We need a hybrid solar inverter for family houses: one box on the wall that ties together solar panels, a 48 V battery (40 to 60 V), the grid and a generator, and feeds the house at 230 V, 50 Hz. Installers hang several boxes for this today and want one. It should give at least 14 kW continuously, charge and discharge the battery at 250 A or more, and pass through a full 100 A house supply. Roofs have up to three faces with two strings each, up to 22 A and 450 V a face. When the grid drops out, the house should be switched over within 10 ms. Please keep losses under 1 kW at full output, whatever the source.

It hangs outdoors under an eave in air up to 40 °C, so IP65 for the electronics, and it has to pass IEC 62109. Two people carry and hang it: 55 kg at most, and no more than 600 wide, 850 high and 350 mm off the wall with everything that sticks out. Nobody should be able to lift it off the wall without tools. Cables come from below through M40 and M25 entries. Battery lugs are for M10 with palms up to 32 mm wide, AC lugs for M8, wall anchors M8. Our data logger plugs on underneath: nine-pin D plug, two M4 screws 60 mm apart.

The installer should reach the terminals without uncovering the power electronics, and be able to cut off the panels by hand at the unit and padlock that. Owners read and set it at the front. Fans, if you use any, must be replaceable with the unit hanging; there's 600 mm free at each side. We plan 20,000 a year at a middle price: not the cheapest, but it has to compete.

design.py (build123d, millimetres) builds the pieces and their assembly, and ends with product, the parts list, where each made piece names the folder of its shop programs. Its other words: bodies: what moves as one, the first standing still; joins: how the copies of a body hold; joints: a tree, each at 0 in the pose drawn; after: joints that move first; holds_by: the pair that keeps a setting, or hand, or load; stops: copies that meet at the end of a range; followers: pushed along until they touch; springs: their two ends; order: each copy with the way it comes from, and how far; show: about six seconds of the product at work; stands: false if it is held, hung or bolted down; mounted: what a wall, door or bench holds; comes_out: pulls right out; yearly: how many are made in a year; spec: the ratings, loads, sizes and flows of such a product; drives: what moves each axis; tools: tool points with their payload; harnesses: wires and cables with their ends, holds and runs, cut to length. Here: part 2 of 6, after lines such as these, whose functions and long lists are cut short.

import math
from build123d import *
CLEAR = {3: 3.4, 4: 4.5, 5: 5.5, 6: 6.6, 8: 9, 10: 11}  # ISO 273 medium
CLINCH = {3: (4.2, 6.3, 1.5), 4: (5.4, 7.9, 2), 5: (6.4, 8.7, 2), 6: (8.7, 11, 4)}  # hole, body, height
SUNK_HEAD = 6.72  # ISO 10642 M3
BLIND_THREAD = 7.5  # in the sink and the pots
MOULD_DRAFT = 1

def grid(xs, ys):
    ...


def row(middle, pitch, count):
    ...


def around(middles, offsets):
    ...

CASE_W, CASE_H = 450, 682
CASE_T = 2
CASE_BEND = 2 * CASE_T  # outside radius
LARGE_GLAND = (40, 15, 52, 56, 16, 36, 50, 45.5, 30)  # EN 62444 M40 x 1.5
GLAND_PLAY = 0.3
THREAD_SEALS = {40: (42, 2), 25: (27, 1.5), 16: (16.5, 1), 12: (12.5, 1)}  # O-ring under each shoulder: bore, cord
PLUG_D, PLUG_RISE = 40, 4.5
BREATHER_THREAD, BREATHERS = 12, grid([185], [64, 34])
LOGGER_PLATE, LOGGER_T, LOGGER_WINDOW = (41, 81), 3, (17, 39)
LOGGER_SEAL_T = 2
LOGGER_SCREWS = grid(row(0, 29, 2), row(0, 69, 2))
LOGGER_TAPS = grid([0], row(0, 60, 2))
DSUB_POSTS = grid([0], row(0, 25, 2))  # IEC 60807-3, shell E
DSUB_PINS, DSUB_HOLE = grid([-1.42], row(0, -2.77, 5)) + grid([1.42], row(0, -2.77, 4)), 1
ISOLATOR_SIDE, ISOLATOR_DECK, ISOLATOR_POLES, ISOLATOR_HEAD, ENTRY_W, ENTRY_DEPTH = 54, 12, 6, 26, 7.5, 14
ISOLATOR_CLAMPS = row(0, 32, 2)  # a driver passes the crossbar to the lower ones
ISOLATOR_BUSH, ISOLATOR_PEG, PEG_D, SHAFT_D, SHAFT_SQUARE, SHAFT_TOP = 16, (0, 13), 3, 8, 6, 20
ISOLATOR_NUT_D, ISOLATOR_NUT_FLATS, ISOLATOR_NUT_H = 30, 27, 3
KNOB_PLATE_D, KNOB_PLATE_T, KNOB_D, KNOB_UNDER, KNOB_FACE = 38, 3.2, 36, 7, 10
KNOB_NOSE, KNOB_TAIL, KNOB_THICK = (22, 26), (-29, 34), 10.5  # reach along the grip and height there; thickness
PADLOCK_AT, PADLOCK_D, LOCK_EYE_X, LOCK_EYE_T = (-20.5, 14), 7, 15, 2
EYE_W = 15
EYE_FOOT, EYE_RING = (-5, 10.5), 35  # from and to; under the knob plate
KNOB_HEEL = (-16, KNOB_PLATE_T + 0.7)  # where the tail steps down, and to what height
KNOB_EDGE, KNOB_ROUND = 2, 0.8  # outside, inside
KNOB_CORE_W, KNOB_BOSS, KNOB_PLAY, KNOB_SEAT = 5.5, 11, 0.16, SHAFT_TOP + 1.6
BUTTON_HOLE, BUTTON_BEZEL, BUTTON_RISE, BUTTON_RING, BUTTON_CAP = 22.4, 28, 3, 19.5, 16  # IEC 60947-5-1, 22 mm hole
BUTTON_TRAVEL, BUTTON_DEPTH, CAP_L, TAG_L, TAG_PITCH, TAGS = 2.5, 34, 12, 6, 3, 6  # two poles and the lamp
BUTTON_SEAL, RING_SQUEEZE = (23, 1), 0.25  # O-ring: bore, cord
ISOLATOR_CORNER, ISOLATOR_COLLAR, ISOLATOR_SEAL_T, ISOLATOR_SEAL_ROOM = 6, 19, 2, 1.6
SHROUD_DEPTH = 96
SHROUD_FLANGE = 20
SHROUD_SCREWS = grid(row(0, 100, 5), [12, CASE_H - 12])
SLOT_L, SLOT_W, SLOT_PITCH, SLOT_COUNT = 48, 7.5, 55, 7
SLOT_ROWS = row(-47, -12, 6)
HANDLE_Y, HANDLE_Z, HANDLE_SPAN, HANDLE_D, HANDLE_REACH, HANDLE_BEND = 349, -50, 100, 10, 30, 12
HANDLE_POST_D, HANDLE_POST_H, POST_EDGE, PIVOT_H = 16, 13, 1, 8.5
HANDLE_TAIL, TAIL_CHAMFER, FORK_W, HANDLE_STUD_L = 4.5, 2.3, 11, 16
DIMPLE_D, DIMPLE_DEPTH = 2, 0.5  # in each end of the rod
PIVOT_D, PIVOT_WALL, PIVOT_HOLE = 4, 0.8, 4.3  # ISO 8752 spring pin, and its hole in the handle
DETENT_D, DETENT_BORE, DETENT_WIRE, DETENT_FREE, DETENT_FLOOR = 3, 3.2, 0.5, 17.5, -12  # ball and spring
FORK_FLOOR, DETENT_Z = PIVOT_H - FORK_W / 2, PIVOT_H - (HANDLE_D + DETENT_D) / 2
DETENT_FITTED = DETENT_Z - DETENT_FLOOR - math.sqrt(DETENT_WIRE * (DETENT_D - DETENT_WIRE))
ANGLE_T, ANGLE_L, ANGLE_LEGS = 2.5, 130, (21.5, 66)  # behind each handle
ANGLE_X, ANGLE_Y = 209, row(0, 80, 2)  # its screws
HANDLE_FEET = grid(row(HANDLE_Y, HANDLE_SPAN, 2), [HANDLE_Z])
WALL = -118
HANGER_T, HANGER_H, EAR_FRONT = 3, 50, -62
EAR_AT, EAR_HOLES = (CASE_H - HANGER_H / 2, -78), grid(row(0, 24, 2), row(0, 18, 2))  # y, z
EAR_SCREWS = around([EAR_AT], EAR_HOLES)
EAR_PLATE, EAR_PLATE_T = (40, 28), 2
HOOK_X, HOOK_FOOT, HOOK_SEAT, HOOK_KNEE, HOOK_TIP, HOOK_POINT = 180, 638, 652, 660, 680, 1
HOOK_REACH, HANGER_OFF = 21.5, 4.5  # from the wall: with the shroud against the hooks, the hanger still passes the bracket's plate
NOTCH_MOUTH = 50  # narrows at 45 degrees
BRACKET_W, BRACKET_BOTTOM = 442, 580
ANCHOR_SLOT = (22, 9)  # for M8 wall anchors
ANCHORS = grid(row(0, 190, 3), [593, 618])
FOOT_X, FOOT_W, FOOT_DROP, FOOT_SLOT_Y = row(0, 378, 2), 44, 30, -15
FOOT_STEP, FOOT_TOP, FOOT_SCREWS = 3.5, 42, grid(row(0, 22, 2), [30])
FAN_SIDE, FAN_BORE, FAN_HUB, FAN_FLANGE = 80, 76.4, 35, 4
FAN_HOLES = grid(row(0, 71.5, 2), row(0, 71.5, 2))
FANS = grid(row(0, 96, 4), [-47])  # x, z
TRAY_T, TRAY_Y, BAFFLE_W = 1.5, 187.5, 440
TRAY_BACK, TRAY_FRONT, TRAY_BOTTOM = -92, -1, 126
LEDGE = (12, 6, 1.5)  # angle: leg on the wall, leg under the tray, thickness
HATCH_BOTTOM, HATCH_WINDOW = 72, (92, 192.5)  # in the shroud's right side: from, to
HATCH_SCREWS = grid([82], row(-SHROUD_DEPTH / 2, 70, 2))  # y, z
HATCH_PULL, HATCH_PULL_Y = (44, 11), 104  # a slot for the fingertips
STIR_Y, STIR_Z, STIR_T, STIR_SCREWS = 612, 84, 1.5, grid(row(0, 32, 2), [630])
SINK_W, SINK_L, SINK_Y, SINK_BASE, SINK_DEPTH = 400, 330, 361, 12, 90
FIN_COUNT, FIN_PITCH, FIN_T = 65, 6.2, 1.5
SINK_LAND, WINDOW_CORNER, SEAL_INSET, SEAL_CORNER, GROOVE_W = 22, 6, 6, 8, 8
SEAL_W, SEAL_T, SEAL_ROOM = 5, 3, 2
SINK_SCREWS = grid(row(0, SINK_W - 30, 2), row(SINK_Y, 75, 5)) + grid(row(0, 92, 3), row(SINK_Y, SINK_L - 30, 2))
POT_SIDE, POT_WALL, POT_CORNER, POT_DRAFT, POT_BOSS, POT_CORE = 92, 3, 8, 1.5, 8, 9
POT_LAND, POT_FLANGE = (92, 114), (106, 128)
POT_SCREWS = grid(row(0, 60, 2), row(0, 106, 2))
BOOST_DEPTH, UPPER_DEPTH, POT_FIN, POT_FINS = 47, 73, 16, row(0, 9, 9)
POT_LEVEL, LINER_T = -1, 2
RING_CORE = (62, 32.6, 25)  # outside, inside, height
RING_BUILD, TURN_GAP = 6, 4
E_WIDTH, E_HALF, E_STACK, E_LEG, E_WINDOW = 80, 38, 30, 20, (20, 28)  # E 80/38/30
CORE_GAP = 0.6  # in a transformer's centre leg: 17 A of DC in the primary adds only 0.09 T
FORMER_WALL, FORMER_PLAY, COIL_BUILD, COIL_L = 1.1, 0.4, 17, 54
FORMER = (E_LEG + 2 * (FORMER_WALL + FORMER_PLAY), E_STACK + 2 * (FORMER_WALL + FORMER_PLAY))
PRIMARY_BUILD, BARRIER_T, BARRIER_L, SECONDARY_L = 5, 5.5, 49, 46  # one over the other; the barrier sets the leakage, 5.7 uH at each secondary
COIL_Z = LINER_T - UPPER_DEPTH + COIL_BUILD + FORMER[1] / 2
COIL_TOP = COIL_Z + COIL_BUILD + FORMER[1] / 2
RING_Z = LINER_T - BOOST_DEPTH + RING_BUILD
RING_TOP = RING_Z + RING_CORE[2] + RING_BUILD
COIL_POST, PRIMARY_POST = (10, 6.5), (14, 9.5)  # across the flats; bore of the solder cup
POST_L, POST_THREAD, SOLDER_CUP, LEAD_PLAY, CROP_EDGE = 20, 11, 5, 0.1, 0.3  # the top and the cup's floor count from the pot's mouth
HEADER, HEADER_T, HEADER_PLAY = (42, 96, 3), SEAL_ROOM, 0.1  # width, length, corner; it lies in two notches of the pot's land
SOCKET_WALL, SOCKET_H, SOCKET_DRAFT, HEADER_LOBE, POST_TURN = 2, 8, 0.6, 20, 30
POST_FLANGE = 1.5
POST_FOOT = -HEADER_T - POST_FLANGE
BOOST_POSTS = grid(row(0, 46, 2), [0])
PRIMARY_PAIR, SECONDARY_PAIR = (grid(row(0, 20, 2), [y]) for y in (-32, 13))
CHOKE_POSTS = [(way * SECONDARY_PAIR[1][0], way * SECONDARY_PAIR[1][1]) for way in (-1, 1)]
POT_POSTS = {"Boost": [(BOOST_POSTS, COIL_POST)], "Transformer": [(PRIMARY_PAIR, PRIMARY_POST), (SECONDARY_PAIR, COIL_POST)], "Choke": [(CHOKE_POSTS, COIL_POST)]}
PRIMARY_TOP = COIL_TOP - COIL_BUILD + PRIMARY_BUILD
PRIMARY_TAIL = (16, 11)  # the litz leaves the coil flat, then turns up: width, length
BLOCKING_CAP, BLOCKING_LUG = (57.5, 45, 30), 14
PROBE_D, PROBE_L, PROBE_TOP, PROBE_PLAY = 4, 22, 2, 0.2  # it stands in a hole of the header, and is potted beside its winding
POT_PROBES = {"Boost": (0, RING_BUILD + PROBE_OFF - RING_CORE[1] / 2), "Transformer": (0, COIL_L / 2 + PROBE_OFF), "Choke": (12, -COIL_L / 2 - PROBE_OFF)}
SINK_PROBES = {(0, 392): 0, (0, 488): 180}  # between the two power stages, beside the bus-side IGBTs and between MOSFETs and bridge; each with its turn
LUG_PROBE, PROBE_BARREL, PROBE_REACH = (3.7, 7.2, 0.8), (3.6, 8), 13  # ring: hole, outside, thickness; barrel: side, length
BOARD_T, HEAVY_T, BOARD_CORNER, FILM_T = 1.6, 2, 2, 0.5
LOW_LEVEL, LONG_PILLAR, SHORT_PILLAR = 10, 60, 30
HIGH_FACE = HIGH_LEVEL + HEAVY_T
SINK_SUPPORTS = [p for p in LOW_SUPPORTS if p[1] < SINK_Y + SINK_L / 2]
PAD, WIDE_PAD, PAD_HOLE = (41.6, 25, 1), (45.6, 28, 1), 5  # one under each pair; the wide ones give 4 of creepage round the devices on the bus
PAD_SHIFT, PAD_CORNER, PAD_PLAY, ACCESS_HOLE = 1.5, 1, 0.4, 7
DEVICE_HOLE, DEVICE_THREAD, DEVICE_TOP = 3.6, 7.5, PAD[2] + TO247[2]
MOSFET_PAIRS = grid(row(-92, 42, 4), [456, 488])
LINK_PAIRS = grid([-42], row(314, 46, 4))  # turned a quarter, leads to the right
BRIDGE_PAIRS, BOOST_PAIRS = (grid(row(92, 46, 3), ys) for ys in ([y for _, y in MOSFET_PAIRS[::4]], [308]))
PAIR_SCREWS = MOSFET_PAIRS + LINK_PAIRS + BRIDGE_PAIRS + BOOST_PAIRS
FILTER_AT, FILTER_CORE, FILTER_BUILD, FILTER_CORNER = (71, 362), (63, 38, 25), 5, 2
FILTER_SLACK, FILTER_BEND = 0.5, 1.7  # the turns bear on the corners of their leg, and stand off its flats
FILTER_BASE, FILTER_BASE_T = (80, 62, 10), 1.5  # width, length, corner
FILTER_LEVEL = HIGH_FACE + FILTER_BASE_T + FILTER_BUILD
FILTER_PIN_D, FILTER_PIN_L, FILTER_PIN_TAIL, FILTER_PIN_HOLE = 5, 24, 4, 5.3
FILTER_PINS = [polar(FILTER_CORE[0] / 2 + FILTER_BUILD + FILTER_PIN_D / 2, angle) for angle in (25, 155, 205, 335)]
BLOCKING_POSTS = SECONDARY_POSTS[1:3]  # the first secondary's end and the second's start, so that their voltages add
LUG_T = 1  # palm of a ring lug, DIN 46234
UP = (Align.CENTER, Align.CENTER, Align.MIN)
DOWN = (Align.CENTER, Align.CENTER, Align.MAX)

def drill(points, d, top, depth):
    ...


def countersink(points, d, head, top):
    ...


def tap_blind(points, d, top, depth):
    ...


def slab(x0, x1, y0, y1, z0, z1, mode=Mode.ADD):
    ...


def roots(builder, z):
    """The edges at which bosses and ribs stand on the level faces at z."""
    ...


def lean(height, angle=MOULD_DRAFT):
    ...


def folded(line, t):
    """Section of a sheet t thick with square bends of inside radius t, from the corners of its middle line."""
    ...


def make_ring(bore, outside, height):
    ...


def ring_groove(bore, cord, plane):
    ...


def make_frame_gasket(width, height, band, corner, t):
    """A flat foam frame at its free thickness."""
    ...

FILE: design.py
# ---------------------------------------------------------------- Shroud, handles, hanging

def grille():
    """Six rows of slots in running bond; every second row ends in two short ones."""
    short = SLOT_L - SLOT_PITCH / 2
    with BuildSketch() as slots:
        with Locations(*grid(row(0, SLOT_PITCH, SLOT_COUNT), SLOT_ROWS[::2]), *grid(row(0, SLOT_PITCH, SLOT_COUNT - 1), SLOT_ROWS[1::2])):
            SlotOverall(SLOT_L, SLOT_W)
        with Locations(*grid(row(0, (SLOT_COUNT - 1) * SLOT_PITCH + SLOT_L - short, 2), SLOT_ROWS[1::2])):
            SlotOverall(short, SLOT_W)
    return slots.sketch


def make_shroud():
    """Folded pan round the air chamber; top and bottom turn in and are screwed to the case."""
    m, half, back = CASE_T / 2, CASE_W / 2, CASE_T / 2 - SHROUD_DEPTH
    with BuildPart() as shroud:
        line = [(SHROUD_FLANGE, -m), (m, -m), (m, back), (CASE_H - m, back), (CASE_H - m, -m), (CASE_H - SHROUD_FLANGE, -m)]
        extrude(Plane.YZ * folded(line, CASE_T), amount=half - CASE_T - 0.3, both=True)
        for side in (-1, 1):  # corner reliefs
            slab(side * (half - CASE_BEND), side * half, 0, CASE_H, -SHROUD_DEPTH, CASE_BEND - SHROUD_DEPTH, Mode.SUBTRACT)
        line = [(m - half, 0), (m - half, back), (half - m, back), (half - m, 0)]
        extrude(Plane.XZ.offset(-CASE_H / 2) * folded(line, CASE_T), amount=CASE_H / 2 - CASE_BEND, both=True)
        for side in (-1, 1):
            slab(side * (half - CASE_T), side * half, 0, CASE_H, CASE_BEND - SHROUD_DEPTH, 0)
        extrude(Plane.XZ * grille(), amount=CASE_H, dir=(0, 1, 0), mode=Mode.SUBTRACT)
        with BuildSketch(Plane.YZ):
            for points, d in ((EAR_SCREWS, CLEAR[5]), (HANDLE_FEET, CLEAR[8])):
                with Locations(*points):
                    Circle(d / 2)
        extrude(amount=half, both=True, mode=Mode.SUBTRACT)
        slab(half - CASE_BEND, half, *HATCH_WINDOW, -SHROUD_DEPTH, 0, Mode.SUBTRACT)  # the fan tray's window and its nuts' holes
        with BuildSketch(Plane.YZ.offset(half)):
            with Locations(*HATCH_SCREWS):
                Circle(CLINCH[4][0] / 2)
        extrude(amount=-CASE_T, mode=Mode.SUBTRACT)
        with BuildSketch(Plane.XY.offset(-SHROUD_DEPTH)):  # for the feet's nuts
            with Locations(*around(grid(FOOT_X, [0]), FOOT_SCREWS)):
                Circle(CLINCH[5][0] / 2)
        extrude(amount=CASE_T, mode=Mode.SUBTRACT)
        drill(SHROUD_SCREWS, CLINCH[5][0], 0, CASE_T)
    return shroud.part


def make_hanger():
    """A strap across the back whose two ears are screwed to the shroud's sides from within."""
    x, back = (CASE_W + HANGER_T) / 2, WALL + HANGER_OFF + HANGER_T / 2
    with BuildPart() as hanger:
        section = folded([(-x, EAR_FRONT), (-x, back), (x, back), (x, EAR_FRONT)], HANGER_T)
        extrude(Plane.XZ.offset(-CASE_H) * section, amount=HANGER_H, dir=(0, -1, 0))
        fillet(hanger.edges().filter_by(Axis.X).group_by(Axis.Z)[-1], 6)
        with BuildSketch(Plane.YZ):
            with Locations(*EAR_SCREWS):
                Circle(5 / 2)
        extrude(amount=CASE_W, both=True, mode=Mode.SUBTRACT)
        with BuildSketch(Plane.XY.offset(WALL + HANGER_OFF)) as notches:  # they lead it onto the bracket's hooks
            with Locations(*grid([-HOOK_X, HOOK_X], [HOOK_SEAT])):
                Trapezoid(NOTCH_MOUTH, HOOK_SEAT - CASE_H + HANGER_H, 45, align=(Align.CENTER, Align.MAX))
            fillet(notches.vertices().group_by(Axis.Y)[-1], HANGER_T)
        extrude(amount=HANGER_T, mode=Mode.SUBTRACT)
    return hanger.part


def make_ear_plate():
    """Doubles the shroud's side under the screws of a hanger's ear."""
    with BuildPart() as plate:
        with BuildSketch():
            RectangleRounded(*EAR_PLATE[::-1], 3)
        extrude(amount=EAR_PLATE_T)
        drill([hole[::-1] for hole in EAR_HOLES], CLEAR[5], EAR_PLATE_T, EAR_PLATE_T)
    return plate.part


def make_wall_bracket():
    """Anchored plate with two hooks turned forward; the wall is z = 0."""
    m, reach, throat = HANGER_T / 2, HOOK_REACH, HANGER_OFF + HANGER_T + 0.3
    shoulder = HOOK_FOOT - 4
    with BuildPart() as bracket:
        section = folded([(-HOOK_X, reach), (-HOOK_X, m), (HOOK_X, m), (HOOK_X, reach)], HANGER_T)
        extrude(Plane.XZ.offset(-HOOK_FOOT) * section, amount=HOOK_TIP - HOOK_FOOT, dir=(0, 1, 0))
        with BuildSketch(Plane.YZ):  # throat and lead-in of the hooks
            Polygon((HOOK_SEAT, 0), (HOOK_TIP, 0), (HOOK_TIP, reach - HOOK_POINT), (HOOK_KNEE, throat), (HOOK_SEAT, throat), align=None)
        extrude(amount=BRACKET_W / 2, both=True, mode=Mode.SUBTRACT)
        with BuildSketch():
            with Locations((0, BRACKET_BOTTOM)):
                RectangleRounded(BRACKET_W, shoulder - BRACKET_BOTTOM, 2, align=(Align.CENTER, Align.MIN))
                Rectangle(2 * HOOK_X - 5 * HANGER_T, HOOK_FOOT - BRACKET_BOTTOM, align=(Align.CENTER, Align.MIN))
            with Locations(*ANCHORS):
                SlotOverall(*ANCHOR_SLOT, mode=Mode.SUBTRACT)
        extrude(amount=HANGER_T)
    return bracket.part


def make_foot():
    """Z bracket that holds the lower end off the wall and is screwed to it; the wall is z = 0."""
    m, gap = HANGER_T / 2, -SHROUD_DEPTH - WALL
    with BuildPart() as foot:
        extrude(Plane.YZ * folded([(-FOOT_DROP, m), (FOOT_STEP, m), (FOOT_STEP, gap - m), (FOOT_TOP, gap - m)], HANGER_T), amount=FOOT_W / 2, both=True)
        ends = foot.edges().filter_by(Axis.Z).group_by(Axis.Y)
        fillet(ends[0] + ends[-1], 5)
        with BuildSketch():
            with Locations((0, FOOT_SLOT_Y)):
                SlotOverall(*ANCHOR_SLOT)
        extrude(amount=HANGER_T, mode=Mode.SUBTRACT)
        drill(FOOT_SCREWS, CLEAR[5], gap, HANGER_T)
    return foot.part


def make_handle():
    """Bent rod, folded back along the shroud's side, which is z = 0. The detent balls bear on its flanks, and drop into its ends when it stands out."""
    y = HANDLE_SPAN / 2
    with BuildPart() as handle:
        with BuildLine(Plane.XY.offset(PIVOT_H)):
            FilletPolyline((-HANDLE_TAIL, -y), (HANDLE_REACH, -y), (HANDLE_REACH, y), (-HANDLE_TAIL, y), radius=HANDLE_BEND)
        with BuildSketch(Plane.YZ.offset(-HANDLE_TAIL)):
            with Locations((-y, PIVOT_H)):
                Circle(HANDLE_D / 2)
        sweep()
        chamfer(handle.edges().filter_by(GeomType.CIRCLE).group_by(Axis.X)[0], TAIL_CHAMFER)
        with Locations((0, 0, PIVOT_H)):
            Cylinder(PIVOT_HOLE / 2, 2 * HANDLE_SPAN, rotation=(90, 0, 0), mode=Mode.SUBTRACT)
        with Locations((-HANDLE_TAIL, -y, PIVOT_H), (-HANDLE_TAIL, y, PIVOT_H)):
            Cylinder(DIMPLE_D / 2, 2 * DIMPLE_DEPTH, rotation=(0, 90, 0), mode=Mode.SUBTRACT)
    return handle.part


def make_handle_post():
    """A fork on an M8 stud, open toward the back; its closed front stops the handle when it stands out."""
    with BuildPart() as post:
        Cylinder(HANDLE_POST_D / 2, HANDLE_POST_H, align=UP)
        fillet(post.edges().group_by(Axis.Z)[-1], POST_EDGE)
        add(shank(8, HANDLE_STUD_L))
        drill([(0, 0)], FORK_W, HANDLE_POST_H, HANDLE_POST_H - FORK_FLOOR)
        slab(0, HANDLE_POST_D, -FORK_W / 2, FORK_W / 2, FORK_FLOOR, HANDLE_POST_H, Mode.SUBTRACT)
        drill([(0, 0)], DETENT_BORE, FORK_FLOOR, FORK_FLOOR - DETENT_FLOOR)
        with Locations((0, 0, PIVOT_H)):
            Cylinder(PIVOT_D / 2, 2 * HANDLE_POST_D, rotation=(90, 0, 0), mode=Mode.SUBTRACT)
    return post.part


def make_detent_spring():
    # the room that the coils fill
    return make_ring(DETENT_D - 2 * DETENT_WIRE, DETENT_D, DETENT_FITTED)


def make_backing_angle():
    """Stiffens the shroud's side behind a handle and leads the load into the case's back wall."""
    m, side = ANGLE_T / 2, CASE_W / 2 - CASE_T
    with BuildPart() as angle:
        extrude(Plane.XZ * folded([(side - ANGLE_LEGS[0], -m), (side - m, -m), (side - m, -ANGLE_LEGS[1])], ANGLE_T), amount=ANGLE_L / 2, both=True)
        fillet(angle.edges().filter_by(Axis.X).group_by(Axis.Z)[0] + angle.edges().filter_by(Axis.Z).group_by(Axis.X)[0], 4)
        drill(grid([ANGLE_X], ANGLE_Y), CLINCH[5][0], 0, ANGLE_T)
        with BuildSketch(Plane.YZ.offset(side)):
            with Locations(*grid(row(0, HANDLE_SPAN, 2), [HANDLE_Z])):
                Circle(CLEAR[8] / 2)
        extrude(amount=-ANGLE_T, mode=Mode.SUBTRACT)
    return angle.part


# ---------------------------------------------------------------- Side controls: the wall's outer face is z = 0

def make_isolator():
    """Spring head and six contact decks, with a peg against turning and a threaded bush whose collar stops on the wall."""
    face = -CASE_T - ISOLATOR_SEAL_ROOM
    with BuildPart() as body:
        with BuildSketch(Plane.XY.offset(face)):
            RectangleRounded(ISOLATOR_SIDE, ISOLATOR_SIDE, ISOLATOR_CORNER)
        extrude(amount=ISOLATOR_SEAL_ROOM - ISOLATOR_HEAD)
        with Locations((0, 0, -CASE_T - ISOLATOR_HEAD)):
            Box(ISOLATOR_SIDE - 6, ISOLATOR_SIDE - 6, ISOLATOR_POLES * ISOLATOR_DECK, align=DOWN)
        with Locations((0, 0, face)):
            Cylinder(ISOLATOR_COLLAR / 2, ISOLATOR_SEAL_ROOM, align=UP)
            Cylinder(ISOLATOR_BUSH / 2, KNOB_UNDER - 0.5 - face, align=UP)
            with Locations(ISOLATOR_PEG):
                Cylinder(PEG_D / 2, 2 - face, align=UP)
        with Locations(*[(0, 0, z) for z in ISOLATOR_DECKS]):
            Box(ISOLATOR_SIDE, ISOLATOR_SIDE, ISOLATOR_DECK - 1)
            with Locations(*grid([0], row(0, ISOLATOR_SIDE, 2))):
                Box(ENTRY_W, 2 * ENTRY_DEPTH, ENTRY_W, mode=Mode.SUBTRACT)  # wire entries
            with Locations(*grid([ISOLATOR_SIDE / 2], ISOLATOR_CLAMPS)):
                Cylinder(3.5, 24, rotation=(0, 90, 0), mode=Mode.SUBTRACT)  # wells of the clamping screws
                Box(26, 5.5, 1, mode=Mode.SUBTRACT)
        drill([(0, 0)], SHAFT_D + 0.1, KNOB_UNDER, KNOB_UNDER + 20)
    return body.part


def make_isolator_seal():
    """Flat rubber over the switch's whole face."""
    with BuildPart() as seal:
        with BuildSketch():
            RectangleRounded(ISOLATOR_SIDE, ISOLATOR_SIDE, ISOLATOR_CORNER)
            Circle(ISOLATOR_COLLAR / 2, mode=Mode.SUBTRACT)
            with Locations(ISOLATOR_PEG):
                Circle(PEG_D / 2, mode=Mode.SUBTRACT)
        extrude(amount=ISOLATOR_SEAL_T)
    return seal.part


ISOLATOR_DECKS = [-CASE_T - ISOLATOR_HEAD - ISOLATOR_DECK * (k + 0.5) for k in range(ISOLATOR_POLES)]


def make_isolator_shaft():
    with BuildPart() as shaft:
        with Locations((0, 0, SHAFT_TOP)):
            Cylinder(SHAFT_D / 2, SHAFT_TOP + 20, align=DOWN)
        with BuildSketch(Plane.XY.offset(KNOB_UNDER - 0.3)):
            Circle(SHAFT_D)
            Rectangle(SHAFT_SQUARE, SHAFT_SQUARE, mode=Mode.SUBTRACT)
        extrude(amount=SHAFT_TOP, mode=Mode.SUBTRACT)
        drill([(0, 0)], 3, SHAFT_TOP, 8)
    return shaft.part


def make_isolator_nut():
    with BuildPart() as nut:
        Cylinder(ISOLATOR_NUT_D / 2, ISOLATOR_NUT_H, align=UP)
        Box(ISOLATOR_NUT_FLATS, ISOLATOR_NUT_D + 1, ISOLATOR_NUT_H, align=UP, mode=Mode.INTERSECT)
        Hole(ISOLATOR_BUSH / 2)
    return nut.part


def bush_holes(top):
    """For the isolator's bush and its peg."""
    drill([(0, 0)], ISOLATOR_BUSH + GLAND_PLAY, top, top)
    drill([ISOLATOR_PEG], PEG_D + 0.2, top, top)


def knob_plate_body(inset, height):
    with BuildPart() as body:
        with BuildSketch() as outline:
            Circle(KNOB_PLATE_D / 2 - inset)
            with Locations((6, PADLOCK_AT[0] + 1.5)):
                Rectangle(28 - 2 * inset, 22 - 2 * inset)
            corners = outline.vertices().sort_by_distance((0, 0))
            fillet(corners[-3:], 2 - inset)
        extrude(amount=height)
    return body.part


def make_knob_plate():
    """Escutcheon; it caps the lock eye's foot."""
    with BuildPart() as plate:
        add(knob_plate_body(0, KNOB_PLATE_T))
        add(knob_plate_body(KNOB_PLATE_T - LOCK_EYE_T, LOCK_EYE_T), mode=Mode.SUBTRACT)
        with BuildSketch():  # the eye stands up through it
            with Locations((LOCK_EYE_X - LOCK_EYE_T / 2, PADLOCK_AT[0])):
                RectangleRounded(2 * LOCK_EYE_T + 0.6, EYE_W + 0.6, 0.3)
        extrude(amount=KNOB_PLATE_T, mode=Mode.SUBTRACT)
        bush_holes(KNOB_PLATE_T)
    return plate.part


def lock_eye_stamping():
    """Its foot is a ring on the isolator's bush, keyed by the peg and clamped by the nut."""
    m, y, (left, right) = LOCK_EYE_T / 2, PADLOCK_AT[0], EYE_FOOT
    with BuildPart() as eye:
        line = [(right, m), (LOCK_EYE_X, m), (LOCK_EYE_X, PADLOCK_AT[1] + PADLOCK_D)]
        extrude(Plane.XZ.offset(-y) * folded(line, LOCK_EYE_T), amount=EYE_W / 2, both=True)
        fillet(eye.edges().filter_by(Axis.X).group_by(Axis.Z)[-1], 2)
        with BuildSketch() as foot:
            Circle(EYE_RING / 2)
            split(bisect_by=Plane.YZ.offset(right), keep=Keep.BOTTOM)
            with Locations((left, y)):
                Rectangle(LOCK_EYE_X - 3 * m - left, EYE_W, align=(Align.MIN, Align.CENTER))
            fillet(foot.vertices().sort_by(Axis.X)[:-2], m)
        extrude(amount=LOCK_EYE_T)
        bush_holes(LOCK_EYE_T)
    return eye.part


def make_lock_eye():
    with BuildPart() as eye:
        add(lock_eye_stamping())
        with Locations(Plane.YZ.offset(LOCK_EYE_X) * Pos(*PADLOCK_AT)):
            Cylinder(PADLOCK_D / 2, 2 * LOCK_EYE_T, mode=Mode.SUBTRACT)
    return eye.part


def knob_cores():
    """The hollows of the grip, ahead of the shaft's boss and behind it."""
    low, nose, tail = KNOB_HEEL[1] - 2 * KNOB_ROUND, (16.8, 23.8), (-19.8, 31.2)
    with BuildPart() as cores:
        with BuildSketch(Plane.YZ) as section:
            with BuildLine():
                Polyline(tail, (-23.2, 24), (-25.5, 14), (-26.5, low), (20, low), nose)
                SagittaArc(nose, tail, 1)
            make_face()
            fillet(section.vertices().sort_by(Axis.Y)[2:], 1.5)
        extrude(amount=KNOB_CORE_W, both=True)
        with BuildSketch(Plane.XZ):
            Trapezoid(KNOB_CORE_W, KNOB_TAIL[1], 90 - MOULD_DRAFT, align=(Align.CENTER, Align.MIN))
        extrude(amount=KNOB_D, both=True, mode=Mode.INTERSECT)
        Cone(KNOB_BOSS / 2, KNOB_BOSS / 2 + lean(KNOB_TAIL[1]), KNOB_TAIL[1], align=UP, mode=Mode.SUBTRACT)
        fillet(cores.edges().filter_by(lambda edge: edge.center().Z > low + 1), KNOB_ROUND)
    return cores.part


def knob_grip():
    """The blade over the parting face, with its back rounded."""
    (nose, nose_z), (tail, tail_z) = KNOB_NOSE, KNOB_TAIL
    with BuildPart() as grip:
        with BuildSketch(Plane.YZ) as outline:
            with BuildLine():
                Polyline((tail, KNOB_UNDER), (nose, KNOB_UNDER), (nose - 3, nose_z))
                SagittaArc((nose - 3, nose_z), (tail + 8, tail_z), 1)
                SagittaArc((tail + 8, tail_z), (tail, KNOB_UNDER), -1.8)
            make_face()
            fillet(outline.vertices().sort_by(Axis.Y)[-2:], KNOB_EDGE + 0.5)
        extrude(amount=KNOB_THICK, both=True)
        with BuildSketch(Plane.XZ):
            with Locations((0, KNOB_UNDER)):
                Trapezoid(KNOB_THICK, tail_z, 90 - MOULD_DRAFT, align=(Align.CENTER, Align.MIN))
        extrude(amount=KNOB_D, both=True, mode=Mode.INTERSECT)
        sides = [grip.faces().sort_by(Axis.X)[k] for k in (0, -1)]
        fillet([edge for side in sides for edge in side.edges().sort_by(Axis.Z)[1:]], KNOB_EDGE)
    return grip.part


def make_knob():
    """A disc with a blade grip, cored from below; the tail's hole lines up with the lock eye when off."""
    tail_z, (heel, low) = KNOB_TAIL[1], KNOB_HEEL
    with BuildPart() as knob:
        add(knob_grip())
        with BuildSketch(Plane.XY.offset(KNOB_UNDER)):
            with Locations((0, heel)):
                RectangleRounded(KNOB_THICK - 0.4, heel - KNOB_TAIL[0] - 0.2, KNOB_EDGE, align=(Align.CENTER, Align.MAX))
        extrude(amount=low - KNOB_UNDER, taper=MOULD_DRAFT)
        with BuildSketch(Plane.XY.offset(KNOB_UNDER)):
            Circle(KNOB_D / 2)
        extrude(amount=KNOB_FACE - KNOB_UNDER, taper=10)
        fillet(knob.edges().filter_by(Axis.Y).filter_by_position(Axis.Z, KNOB_FACE - 0.01, KNOB_FACE + 0.01), KNOB_ROUND)
        add(knob_cores(), mode=Mode.SUBTRACT)
        with BuildSketch(Plane.XY.offset(KNOB_UNDER)):  # seat of the shaft's square
            RectangleRounded(SHAFT_SQUARE + 2 * KNOB_PLAY, SHAFT_SQUARE + 2 * KNOB_PLAY, 0.5)
        extrude(amount=SHAFT_TOP - KNOB_UNDER, taper=0.6, mode=Mode.SUBTRACT)
        drill([(0, 0)], CLEAR[3], tail_z, tail_z)
        with Locations((0, 0, KNOB_SEAT)):
            Cone(3, 3 + lean(10), 10, align=UP, mode=Mode.SUBTRACT)
        with Locations(Plane.YZ * Pos(*PADLOCK_AT)):
            Cylinder(PADLOCK_D / 2, 2 * KNOB_THICK, mode=Mode.SUBTRACT)
    return knob.part


def make_button_body():
    with BuildPart() as body:
        with BuildSketch(Plane.XZ):
            Polygon((0, -BUTTON_DEPTH), (9, -BUTTON_DEPTH), (9, -20), (11, -20), (11, 0), (BUTTON_BEZEL / 2, 0), (BUTTON_BEZEL / 2, 0.6), (10.5, BUTTON_RISE), (0, BUTTON_RISE), align=None)
        revolve(axis=Axis.Z)
        with Locations(*[(0, y, -BUTTON_DEPTH) for y in row(0, TAG_PITCH, TAGS)]):
            Box(2.8, 0.5, TAG_L, align=DOWN)
        drill([(0, 0)], BUTTON_RING, BUTTON_RISE, CAP_L + BUTTON_TRAVEL)
        add(ring_groove(*BUTTON_SEAL, -Plane.XY), mode=Mode.SUBTRACT)
    return body.part


def make_button_ring():
    """The light guide in which the cap slides."""
    return make_ring(BUTTON_CAP + 0.2, BUTTON_RING, CAP_L + BUTTON_TRAVEL)


def make_button_cap():
    with BuildPart() as cap:
        with Locations((0, 0, BUTTON_RISE)):
            Cylinder(BUTTON_CAP / 2, CAP_L, align=DOWN)
        chamfer(cap.edges().group_by(Axis.Z)[-1], 0.4)
    return cap.part


# ---------------------------------------------------------------- Fittings of the underside: its outer face is z = 0

def make_gland(thread, thread_l, flats, corners, cap_from, cap_to, dome, height, bore, membrane=0):
    with BuildPart() as gland:
        with BuildSketch(Plane.XZ) as section:
            r, neck, seat = corners / 2, dome / 2 - 3, cap_from / 2
            Polygon((bore / 2, -thread_l), (thread / 2, -thread_l), (thread / 2, 0), (r, 0), (r, seat - 1), (dome / 2, seat), (neck, seat), (neck, cap_from),
                    (dome / 2, cap_from), (r, cap_from + 1), (r, cap_to - 2), (dome / 2, cap_to), (dome / 2, height), (bore / 2, height), align=None)
            fillet(section.vertices().sort_by_distance((dome / 2, height))[0], 0.7 * (height - cap_to))
        revolve(axis=Axis.Z)
        with BuildSketch():
            RegularPolygon(flats / 2, 6, major_radius=False)
        extrude(amount=height, both=True, mode=Mode.INTERSECT)
        add(ring_groove(*THREAD_SEALS[thread], -Plane.XY), mode=Mode.SUBTRACT)
        if membrane:  # pierced when the cable goes in
            with Locations((0, 0, cap_from)):
                Cylinder(bore / 2, membrane)
    return gland.part


def make_gland_plug():
    """Shuts a large gland until its cable goes in."""
    r, shank = PLUG_D / 2, LARGE_GLAND[-1] / 2
    with BuildPart() as plug:
        with BuildSketch(Plane.XZ):
            Polygon((0, 1.5), (shank - 2, 1.5), (shank - 2, -20), (shank, -20), (shank, 0), (r, 0), (r, 2), (r - 0.7, 2.4), (r, 2.8),
                    (r, PLUG_RISE - 0.7), (r - 0.7, PLUG_RISE), (0, PLUG_RISE), align=None)
        revolve(axis=Axis.Z)
    return plug.part


def make_breather():
    with BuildPart() as vent:
        with BuildSketch():
            RegularPolygon(8, 6, major_radius=False)
        extrude(amount=4)
        Cylinder(7.5, 7, align=UP)
        fillet(vent.edges().group_by(Axis.Z)[-1], 1.5)
        Cylinder(BREATHER_THREAD / 2, 10, align=DOWN)
        drill([(0, 0)], 6, 4, 14)
        add(ring_groove(*THREAD_SEALS[BREATHER_THREAD], -Plane.XY), mode=Mode.SUBTRACT)
    return vent.part

def make_logger_plate():
    """Seat of the plug-on data logger."""
    with BuildPart() as plate:
        with BuildSketch():
            RectangleRounded(*LOGGER_PLATE, 4)
            RectangleRounded(*LOGGER_WINDOW, 1.5, mode=Mode.SUBTRACT)
        extrude(amount=LOGGER_T)
        drill(LOGGER_TAPS, 4, LOGGER_T, LOGGER_T)
        countersink(LOGGER_SCREWS, CLEAR[3], SUNK_HEAD, LOGGER_T)
    return plate.part


def make_logger_gasket():
    return make_frame_gasket(LOGGER_WINDOW[0] + 14, LOGGER_WINDOW[1] + 14, 6, 7, LOGGER_SEAL_T)


def make_logger_socket():
    """Upright nine-pin D socket, standing on its board at z = 0."""
    with BuildPart() as socket:
        Box(12.5, 31, 6, align=UP)
        with BuildSketch(Plane.XY.offset(6)) as shell:
            Trapezoid(17, 8, 80, rotation=-90)
            fillet(shell.vertices(), 2)
        extrude(amount=6)
        with Locations(*[(x, y, 6) for x, y in DSUB_POSTS]):
            Cylinder(2.6, 5, align=UP)
        drill(DSUB_POSTS, 2.8, 11, 5)
        drill(DSUB_PINS, 1.1, 12, 5)
        with Locations(*DSUB_PINS):
            Cylinder(0.35, 3.5, align=DOWN)
    return socket.part


# ---------------------------------------------------------------- Cooling

SEAL_LINE = (SINK_W - 2 * SEAL_INSET, SINK_L - 2 * SEAL_INSET)


def on_sink(points):
    return [(x, y - SINK_Y) for x, y in points]


def make_heat_sink():
    """A base with skived fins; the face that takes the transistors is z = 0."""
    with BuildPart() as sink:
        Box(SINK_W, SINK_L, SINK_BASE, align=DOWN)
        with Locations((0, 0, -SINK_BASE)), GridLocations(FIN_PITCH, 0, FIN_COUNT, 1):
            Box(FIN_T, SINK_L, SINK_DEPTH - SINK_BASE, align=DOWN)
        with BuildSketch():  # gasket groove
            for grow, mode in ((GROOVE_W, Mode.ADD), (-GROOVE_W, Mode.SUBTRACT)):
                RectangleRounded(SEAL_LINE[0] + grow, SEAL_LINE[1] + grow, SEAL_CORNER + grow / 2, mode=mode)
        extrude(amount=-SEAL_ROOM, mode=Mode.SUBTRACT)
        tap_blind(on_sink(SINK_SCREWS + SINK_SUPPORTS), 4, 0, BLIND_THREAD)
        tap_blind(on_sink([*PAIR_SCREWS, *SINK_PROBES]), 3, 0, DEVICE_THREAD)
    return sink.part


def make_sink_gasket():
    return make_frame_gasket(SEAL_LINE[0] + SEAL_W, SEAL_LINE[1] + SEAL_W, SEAL_W, SEAL_CORNER + SEAL_W / 2, SEAL_T)


def make_insulating_sheet():
    """Film between the sink and the two power stages. Its windows locate each row of greased pads while the boards are lowered."""
    rows = [(MOSFET_PAIRS[:4], PAD, 0), (MOSFET_PAIRS[4:], PAD, 0), (BRIDGE_PAIRS[:3], WIDE_PAD, 0), (BRIDGE_PAIRS[3:], WIDE_PAD, 0),
            (BOOST_PAIRS, WIDE_PAD, 0), (LINK_PAIRS, WIDE_PAD, 90)]
    with BuildPart() as sheet:
        with BuildSketch():
            RectangleRounded(SINK_W - 2 * SINK_LAND - 1, SINK_L - 2 * SINK_LAND - 6, WINDOW_CORNER - 1)
            for screws, (width, length, _), turn in rows:
                first, *_, last = map(Vector, on_sink(screws))
                with Locations(Location((first + last) / 2, turn) * Pos(0, PAD_SHIFT)):
                    RectangleRounded((last - first).length + width + PAD_PLAY, length + PAD_PLAY, 0.5, mode=Mode.SUBTRACT)
            with Locations(*on_sink(SINK_SUPPORTS)):
                SlotOverall(16, 10, mode=Mode.SUBTRACT)
            with Locations(*on_sink(SINK_PROBES)):
                SlotOverall(2 * PROBE_REACH + 4, 10, rotation=90, mode=Mode.SUBTRACT)
        extrude(amount=FILM_T)
    return sheet.part


def fan_cutout():
    with BuildSketch() as cutout:
        Circle(FAN_BORE / 2)
        with Locations(*FAN_HOLES):
            Circle(CLINCH[4][0] / 2)
    return cutout.sketch


def make_fan_tray():
    """The baffle that carries the four fans. It slides out to the right on two ledges, by the hatch that is folded from its end."""
    m, side, neck = TRAY_T / 2, CASE_W / 2, TRAY_Y - 3 * TRAY_T
    with BuildPart() as tray:
        line = [(TRAY_BOTTOM, TRAY_BACK + m), (TRAY_Y + m, TRAY_BACK + m), (TRAY_Y + m, TRAY_FRONT)]
        extrude(Plane.YZ * folded(line, TRAY_T), amount=BAFFLE_W / 2, both=True)
        line = [(BAFFLE_W / 2, TRAY_Y + m), (side + m, TRAY_Y + m), (side + m, neck)]
        extrude(Plane.XY.offset(TRAY_FRONT) * folded(line, TRAY_T), amount=TRAY_FRONT - TRAY_BACK - 4 * TRAY_T, dir=(0, 0, -1))
        with BuildSketch(Plane.YZ.offset(side)):
            with Locations((HATCH_BOTTOM, TRAY_FRONT)):
                Rectangle(neck - HATCH_BOTTOM, SHROUD_DEPTH + 2 * TRAY_FRONT, align=(Align.MIN, Align.MAX))
            with Locations(*HATCH_SCREWS):
                Circle(CLEAR[4] / 2, mode=Mode.SUBTRACT)
            with Locations((HATCH_PULL_Y, -SHROUD_DEPTH / 2)):
                SlotOverall(*HATCH_PULL, rotation=90, mode=Mode.SUBTRACT)
        extrude(amount=TRAY_T)
        fillet(tray.edges().filter_by(Axis.X).group_by(Axis.Y)[0], 3)
        with BuildSketch(Plane.XZ.offset(-TRAY_Y)):
            with Locations(*FANS):
                add(fan_cutout())
        extrude(amount=-TRAY_T, mode=Mode.SUBTRACT)
    return tray.part


def make_tray_ledge():
    """An angle along x with its back on z = 0; the fan tray slides on y = 0."""
    back, ledge, t = LEDGE
    with BuildPart() as angle:
        with BuildSketch(Plane.YZ):
            Rectangle(back, t, align=Align.MIN)
            Rectangle(t, ledge, align=Align.MIN)
        extrude(amount=BAFFLE_W / 2, both=True)
    return angle.part


def make_fan_bracket():
    """Angle for the stirring fan; its foot lies on z = 0 and the fan on y = 0."""
    m, middle = STIR_T / 2, STIR_Z - LOW_LEVEL
    with BuildPart() as bracket:
        extrude(Plane.YZ * folded([(28, m), (m, m), (m, middle + FAN_SIDE / 2 + 3)], STIR_T), amount=FAN_SIDE / 2 + 3, both=True)
        for side in (-1, 1):  # waist, clear of the coil posts
            slab(side * 24, side * FAN_SIDE, -1, 30, 0, middle - FAN_SIDE / 2 - 3, Mode.SUBTRACT)
        fillet(bracket.edges().filter_by(Axis.Y).group_by(Axis.Z)[-1], 3)
        extrude(Plane.XZ * Pos(0, middle) * fan_cutout(), amount=STIR_T, both=True, mode=Mode.SUBTRACT)
        drill([(x, y - STIR_Y) for x, y in STIR_SCREWS], CLEAR[4], STIR_T, STIR_T)
    return bracket.part


def make_fan_frame(depth):
    """The outlet face, with the struts, lies on z = 0."""
    with BuildPart() as frame:
        with BuildSketch(Plane.XY, Plane.XY.offset(depth - FAN_FLANGE)):
            RectangleRounded(FAN_SIDE, FAN_SIDE, 3.5)
        extrude(amount=FAN_FLANGE)
        Cylinder(FAN_SIDE / 2 - 0.2, depth, align=UP)
        drill([(0, 0)], FAN_BORE, depth, depth)
        Cylinder(FAN_HUB / 2, 3, align=UP)
        Box(FAN_BORE + 1, 4, 3, align=UP)
        Box(4, FAN_BORE + 1, 3, align=UP)
        Cylinder(FAN_HUB / 2 - 4, depth - 6, align=UP)  # stator
        drill(FAN_HOLES, 4.3, depth, depth)
    return frame.part


def make_fan_rotor(depth):
    low, high, tip = 3.4, depth - 0.5, FAN_BORE / 2 - 1
    middle, tall = (low + high) / 2, high - low - 4
    with BuildPart() as blade:
        for r, sweep_w in ((FAN_HUB / 2 - 3, 11), (tip + 1, 26)):
            with BuildSketch(Plane((r, 0, middle), (0, sweep_w, tall), (1, 0, 0))):
                Rectangle(math.hypot(sweep_w, tall), 1.2)
        loft()
        Cylinder(tip, depth, align=UP, mode=Mode.INTERSECT)
    with BuildPart() as rotor:
        with Locations((0, 0, low)):
            Cylinder(FAN_HUB / 2, high - low, align=UP)
        fillet(rotor.edges().group_by(Axis.Z)[-1], 1.2)
        with PolarLocations(0, 7):
            add(blade.part)
        Cylinder(FAN_HUB / 2 - 3.8, depth - 5.8, align=UP, mode=Mode.SUBTRACT)
    return rotor.part


# ---------------------------------------------------------------- Magnetics: a pot's mouth is z = 0

def pot_room(depth):
    with BuildPart() as room:
        with BuildSketch():
            RectangleRounded(POT_SIDE - 2 * POT_WALL, POT_SIDE - 2 * POT_WALL, POT_CORNER - POT_WALL)
        extrude(amount=-depth, taper=POT_DRAFT)
        fillet(room.edges().group_by(Axis.Z)[0], 1.5)
    return room.part


def pot_casting(depth):
    """Finned die casting; its land bears on the case's back wall and the gasket lies on the step round it."""
    floor, under = -depth - POT_WALL, -SEAL_ROOM - POT_WALL
    with BuildPart() as pot:
        with BuildSketch():
            RectangleRounded(POT_SIDE, POT_SIDE, POT_CORNER)
        extrude(amount=floor, taper=POT_DRAFT)
        with BuildSketch():
            RectangleRounded(*POT_LAND, POT_CORNER)
        extrude(amount=-SEAL_ROOM)
        with BuildSketch(Plane.XY.offset(-SEAL_ROOM)):
            RectangleRounded(*POT_FLANGE, POT_CORNER + 7)
        extrude(amount=-POT_WALL, taper=POT_DRAFT)
        with BuildSketch(Plane.XY.offset(under)):  # screw bosses
            with Locations(*POT_SCREWS):
                Circle(POT_BOSS / 2)
        extrude(amount=-7, taper=2 * POT_DRAFT)
        with BuildSketch(Plane.XY.offset(floor)):
            with Locations(*grid(POT_FINS, [0])):
                SlotOverall(POT_SIDE - 10, 3, rotation=90)
        extrude(amount=-POT_FIN, taper=POT_DRAFT)
        for z, r in ((floor, 1), (under, 1), (-SEAL_ROOM, 0.5)):
            fillet(roots(pot, z), r)
        with Locations(*POT_SCREWS):  # cored for drilling
            Cone(1.2, 1.5, POT_CORE, align=DOWN, mode=Mode.SUBTRACT)
        fillet(pot.edges(Select.LAST).group_by(Axis.Z)[0], 0.6)
        add(pot_room(depth), mode=Mode.SUBTRACT)
        with BuildSketch():  # notches for the header
            RectangleRounded(HEADER[0] + 2 * HEADER_PLAY, HEADER[1] + 2 * HEADER_PLAY, HEADER[2])
        extrude(amount=-HEADER_T, mode=Mode.SUBTRACT)
        floors = pot.edges(Select.LAST).filter_by_position(Axis.Z, -HEADER_T - 0.01, -HEADER_T + 0.01)
        fillet([edge for edge in floors if abs(edge.center().Y) > POT_SIDE / 2 - POT_WALL], 0.5)
    return pot.part


def make_pot(depth):
    with BuildPart() as pot:
        add(pot_casting(depth))
        tap_blind(POT_SCREWS, 4, 0, BLIND_THREAD)
    return pot.part


def make_boost_pot():
    return make_pot(BOOST_DEPTH)


def make_upper_pot():
    return make_pot(UPPER_DEPTH)


def make_pot_gasket():
    return make_frame_gasket(POT_FLANGE[0] - 2, POT_FLANGE[1] - 2, SEAL_W, POT_CORNER + 6, SEAL_T)


def make_pot_liner():
    """Lies under the flat of a coil and keeps it off the pot's floor until the potting has set."""
    with BuildPart() as liner:
        with BuildSketch():
            RectangleRounded(FORMER[0] + 4, SECONDARY_L, 3)
        extrude(amount=LINER_T)
    return liner.part


def make_boost_liner():
    return make_ring_core(*RING_CORE[:2], LINER_T)


def make_ring_core(outside, inside, height):
    with BuildPart() as core:
        Cylinder(outside / 2, height, align=UP)
        Hole(inside / 2)
    return core.part


def wound_ring(core, build):
    """The outside of a ring core with its turns on."""
    outside, inside, height = core
    with BuildPart() as ring:
        with BuildSketch(Plane.XZ):
            with Locations(((outside + inside) / 4, height / 2)):
                RectangleRounded((outside - inside) / 2 + 2 * build, height + 2 * build, build)
        revolve(axis=Axis.Z)
    return ring.part


def lead_outs(points, post, foot, origin):
    """A winding's two ends, led up from foot into the cups of their posts; origin is the winding's height in its pot."""
    with Locations(*[(x, y, foot - origin) for x, y in points]):
        Cylinder((post[1] - LEAD_PLAY) / 2, SOLDER_CUP - foot, align=UP)


def make_boost_core():
    return make_ring_core(*RING_CORE)


def make_boost_winding():
    """The room that the turns fill; the core shows between the first turn and the last."""
    outside, inside, height = RING_CORE
    with BuildPart() as winding:
        add(wound_ring(RING_CORE, RING_BUILD))
        add(make_boost_core(), mode=Mode.SUBTRACT)
        with Locations((0, (outside + inside) / 4, height)):
            Box(TURN_GAP, (outside - inside) / 2 - 2, RING_BUILD, align=UP, mode=Mode.SUBTRACT)
        lead_outs(BOOST_POSTS, COIL_POST, RING_TOP - RING_BUILD / 2, RING_Z)
    return winding.part


def make_filter_core():
    """A square ring: line and neutral are wound on opposite legs, 28 apart."""
    outside, inside, height = FILTER_CORE
    with BuildPart() as core:
        with BuildSketch():
            RectangleRounded(outside, outside, FILTER_CORNER + (outside - inside) / 2)
            RectangleRounded(inside, inside, FILTER_CORNER, mode=Mode.SUBTRACT)
        extrude(amount=height)
    return core.part


def make_neutral_winding():
    """A right-hand helix along x. It starts under the core, from the pin at +x, and ends over the core and down to the pin at -x."""
    outside, inside, height = FILTER_CORE
    (x, y), half = FILTER_PINS[0], inside / 2 - FILTER_CORNER
    with BuildPart() as winding:
        with BuildSketch(Plane.YZ):
            with Locations(((outside + inside) / 4, height / 2)):
                for build, mode in ((FILTER_BUILD, Mode.ADD), (FILTER_SLACK, Mode.SUBTRACT)):
                    RectangleRounded((outside - inside) / 2 + 2 * build, height + 2 * build, FILTER_BEND - FILTER_SLACK + build, mode=mode)
        extrude(amount=half, both=True)
        ends = (y, y + FILTER_PIN_D + 1)
        slab(0, x, *ends, -FILTER_BUILD, -FILTER_SLACK)
        slab(-x - FILTER_PIN_D / 2, 0, *ends, height + FILTER_SLACK, height + FILTER_BUILD)
        slab(-x - FILTER_PIN_D / 2, -outside / 2 - FILTER_SLACK, *ends, height / 2, height + FILTER_BUILD)
        slab(-x, -outside / 2 - FILTER_SLACK, *ends, 0, height / 2)
        drill(FILTER_PINS[:2], FILTER_PIN_D, HIGH_FACE + FILTER_PIN_L - FILTER_PIN_TAIL - FILTER_LEVEL, FILTER_PIN_L)
    return winding.part


def make_line_winding():
    """The mirror image of the neutral's, a left-hand helix: the load current's two fluxes cancel in the core, and common-mode fluxes add."""
    with BuildPart() as winding:
        add(make_neutral_winding())
        mirror(about=Plane.XZ, mode=Mode.REPLACE)
    return winding.part


def make_filter_base():
    """Holds the choke's pins to their pattern, and keeps its turns off the board's copper."""
    with BuildPart() as base:
        with BuildSketch():
            RectangleRounded(*FILTER_BASE)
        extrude(amount=FILTER_BASE_T)
        drill(FILTER_PINS, FILTER_PIN_HOLE, FILTER_BASE_T, FILTER_BASE_T)
    return base.part


def make_filter_pin():
    """A winding's end is soldered along it; the board's face is z = 0."""
    with BuildPart() as pin:
        with Locations((0, 0, -FILTER_PIN_TAIL)):
            Cylinder(FILTER_PIN_D / 2, FILTER_PIN_L, align=UP)
        chamfer(pin.edges().filter_by(GeomType.CIRCLE), CROP_EDGE)
    return pin.part


def make_e_core():
    """One half; its three pole faces lie on y = 0."""
    with BuildPart() as core:
        with BuildSketch():
            Rectangle(E_WIDTH, E_HALF, align=(Align.CENTER, Align.MIN))
            with Locations(*grid(row(0, E_LEG + E_WINDOW[0], 2), [0])):
                Rectangle(*E_WINDOW, align=(Align.CENTER, Align.MIN), mode=Mode.SUBTRACT)
        extrude(amount=E_STACK / 2, both=True)
    return core.part


def make_transformer_core():
    with BuildPart() as core:
        add(make_e_core())
        Box(E_LEG + E_WINDOW[0], CORE_GAP, E_STACK, mode=Mode.SUBTRACT)
    return core.part


def make_choke_core():
    return make_e_core()


def make_coil_former():
    with BuildPart() as former:
        with BuildSketch(Plane.XZ):
            RectangleRounded(*FORMER, FORMER_WALL + FORMER_PLAY)
            Rectangle(E_LEG + 2 * FORMER_PLAY, E_STACK + 2 * FORMER_PLAY, mode=Mode.SUBTRACT)
        extrude(amount=E_WINDOW[1] - 0.3, both=True)
    return former.part


def leg_winding(length, inner=0, outer=COIL_BUILD):
    """The room that the turns fill between two heights over the former, along y."""
    with BuildPart() as winding:
        with BuildSketch(Plane.XZ):
            for build, mode in ((outer, Mode.ADD), (inner, Mode.SUBTRACT)):
                RectangleRounded(FORMER[0] + 2 * build, FORMER[1] + 2 * build, FORMER_WALL + FORMER_PLAY + 0.75 * build, mode=mode)
        extrude(amount=length / 2, both=True)
    return winding.part


def make_primary_winding():
    """Three turns of flat litz, one over the other, so that both ends leave on the same side."""
    with BuildPart() as winding:
        add(leg_winding(COIL_L, outer=PRIMARY_BUILD))
        with Locations(*[(x, -COIL_L / 2, PRIMARY_TOP - COIL_Z) for x, _ in PRIMARY_PAIR]):
            Box(*PRIMARY_TAIL, PRIMARY_BUILD, align=(Align.CENTER, Align.MAX, Align.MAX))
        lead_outs(PRIMARY_PAIR, PRIMARY_POST, PRIMARY_TOP, COIL_Z)
    return winding.part


def make_winding_barrier():
    return leg_winding(BARRIER_L, PRIMARY_BUILD, PRIMARY_BUILD + BARRIER_T)


def make_secondary_winding():
    with BuildPart() as winding:
        add(leg_winding(SECONDARY_L, PRIMARY_BUILD + BARRIER_T))
        lead_outs(SECONDARY_PAIR, COIL_POST, COIL_TOP, COIL_Z)
    return winding.part


def make_choke_winding():
    with BuildPart() as winding:
        add(leg_winding(COIL_L))
        lead_outs(CHOKE_POSTS, COIL_POST, COIL_TOP, COIL_Z)
    return winding.part


def post_flange(flats):
    with BuildPart() as flange:
        with Locations((0, 0, POST_FOOT)):
            Cylinder(flats / 2 + SOCKET_WALL, POST_FLANGE, align=UP)
    return flange.part


def make_coil_post(size=COIL_POST):
    """A winding's end is soldered into the cup in its foot. Its flange stops under the header, whose socket takes the screw's torque."""
    flats, cup = size
    with BuildPart() as post:
        add(post_flange(flats))
        extrude(hexagon(flats, -HEADER_T), amount=HEADER_T + POST_L)
        drill([(0, 0)], cup, SOLDER_CUP, SOLDER_CUP - POST_FOOT)
        tap_blind([(0, 0)], 5, POST_L, POST_THREAD)
    return post.part


def make_primary_post():
    return make_coil_post(PRIMARY_POST)


def header_plate(kind):
    with BuildPart() as plate:
        with BuildSketch():
            RectangleRounded(*HEADER)
            with Locations(*[point for points, _ in POT_POSTS[kind] for point in points]):
                Circle(HEADER_LOBE / 2)
        extrude(amount=-HEADER_T)
        chamfer(plate.edges().group_by(Axis.Z)[0], CROP_EDGE)
    return plate.part


def make_header(kind):
    """Bridges a pot's mouth, and holds the posts to their places and their height while the potting sets and afterwards."""
    with BuildPart() as header:
        add(header_plate(kind))
        for points, (flats, _) in POT_POSTS[kind]:
            with BuildSketch():
                with Locations(*points):
                    RegularPolygon(flats / 2 + SOCKET_WALL, 6, major_radius=False, rotation=POST_TURN)
            extrude(amount=SOCKET_H, taper=MOULD_DRAFT)
        fillet(header.edges().filter_by_position(Axis.Z, 1, SOCKET_H - 1), SOCKET_WALL)
        fillet(roots(header, 0), 0.6)
        for points, (flats, _) in POT_POSTS[kind]:
            with BuildSketch(Plane.XY.offset(-HEADER_T)):
                with Locations(*points):
                    RegularPolygon((flats + HEADER_PLAY) / 2 + lean(HEADER_T + SOCKET_H, SOCKET_DRAFT), 6, major_radius=False, rotation=POST_TURN)
            extrude(amount=HEADER_T + SOCKET_H, taper=SOCKET_DRAFT, mode=Mode.SUBTRACT)
        drill([POT_PROBES[kind]], PROBE_D + PROBE_PLAY, 0, HEADER_T)
    return header.part


def make_boost_header():
    return make_header("Boost")


def make_transformer_header():
    return make_header("Transformer")


def make_choke_header():
    return make_header("Choke")


def make_blocking_capacitor():
    """Joins the end of one secondary to the start of the other by its slotted lugs, and keeps DC out of both."""
    span = math.dist(*BLOCKING_POSTS)
    with BuildPart() as capacitor:
        Box(*BLOCKING_CAP, align=UP)
        chamfer(capacitor.edges().group_by(Axis.Z)[-1], 0.8)
        with BuildSketch():
            RectangleRounded(span + BLOCKING_LUG, BLOCKING_LUG, 3)
            with Locations(*grid(row(0, span, 2), [0])):
                SlotOverall(CLEAR[5] + 2, CLEAR[5], mode=Mode.SUBTRACT)
        extrude(amount=LUG_T)
    return capacitor.part


def make_winding_sensor():
    """A pot's mouth is z = 0."""
    with BuildPart() as sensor:
        with Locations((0, 0, PROBE_TOP)):
            Cylinder(PROBE_D / 2, PROBE_L, align=DOWN)
    return sensor.part


def make_potting(depth, liner, contents, kind):
    with BuildPart() as potting:
        add(pot_room(depth))
        split(bisect_by=Plane.XY.offset(POT_LEVEL), keep=Keep.BOTTOM)
        for content in (*contents, Pos(0, 0, -depth) * liner, header_plate(kind), Pos(*POT_PROBES[kind]) * make_winding_sensor()):
            add(content, mode=Mode.SUBTRACT)
        for points, (flats, _) in POT_POSTS[kind]:
            with Locations(*points):
                add(post_flange(flats), mode=Mode.SUBTRACT)
    return potting.part


def core_set():
    """The room of two E halves and their former, as they lie in a pot."""
    with BuildPart() as room:
        with BuildSketch(Plane.XY.offset(COIL_Z)):
            Rectangle(E_WIDTH, 2 * E_HALF)
            Rectangle(E_LEG + 2 * E_WINDOW[0], 2 * E_WINDOW[1], mode=Mode.SUBTRACT)
        extrude(amount=E_STACK / 2, both=True)
        with BuildSketch(Plane.XZ):
            with Locations((0, COIL_Z)):
                RectangleRounded(*FORMER, FORMER_WALL + FORMER_PLAY)
        extrude(amount=E_WINDOW[1], both=True)
    return room.part


def make_boost_potting():
    with BuildPart() as coil:
        add(wound_ring(RING_CORE, RING_BUILD))
        lead_outs(BOOST_POSTS, COIL_POST, RING_TOP - RING_BUILD / 2, RING_Z)
    return make_potting(BOOST_DEPTH, make_boost_liner(), [Pos(0, 0, RING_Z) * coil.part], "Boost")


def make_transformer_potting():
    layers = [Pos(0, 0, COIL_Z) * layer for layer in (make_primary_winding(), make_winding_barrier(), make_secondary_winding())]
    return make_potting(UPPER_DEPTH, make_pot_liner(), [core_set(), *layers], "Transformer")


def make_choke_potting():
    return make_potting(UPPER_DEPTH, make_pot_liner(), [core_set(), Pos(0, 0, COIL_Z) * make_choke_winding()], "Choke")
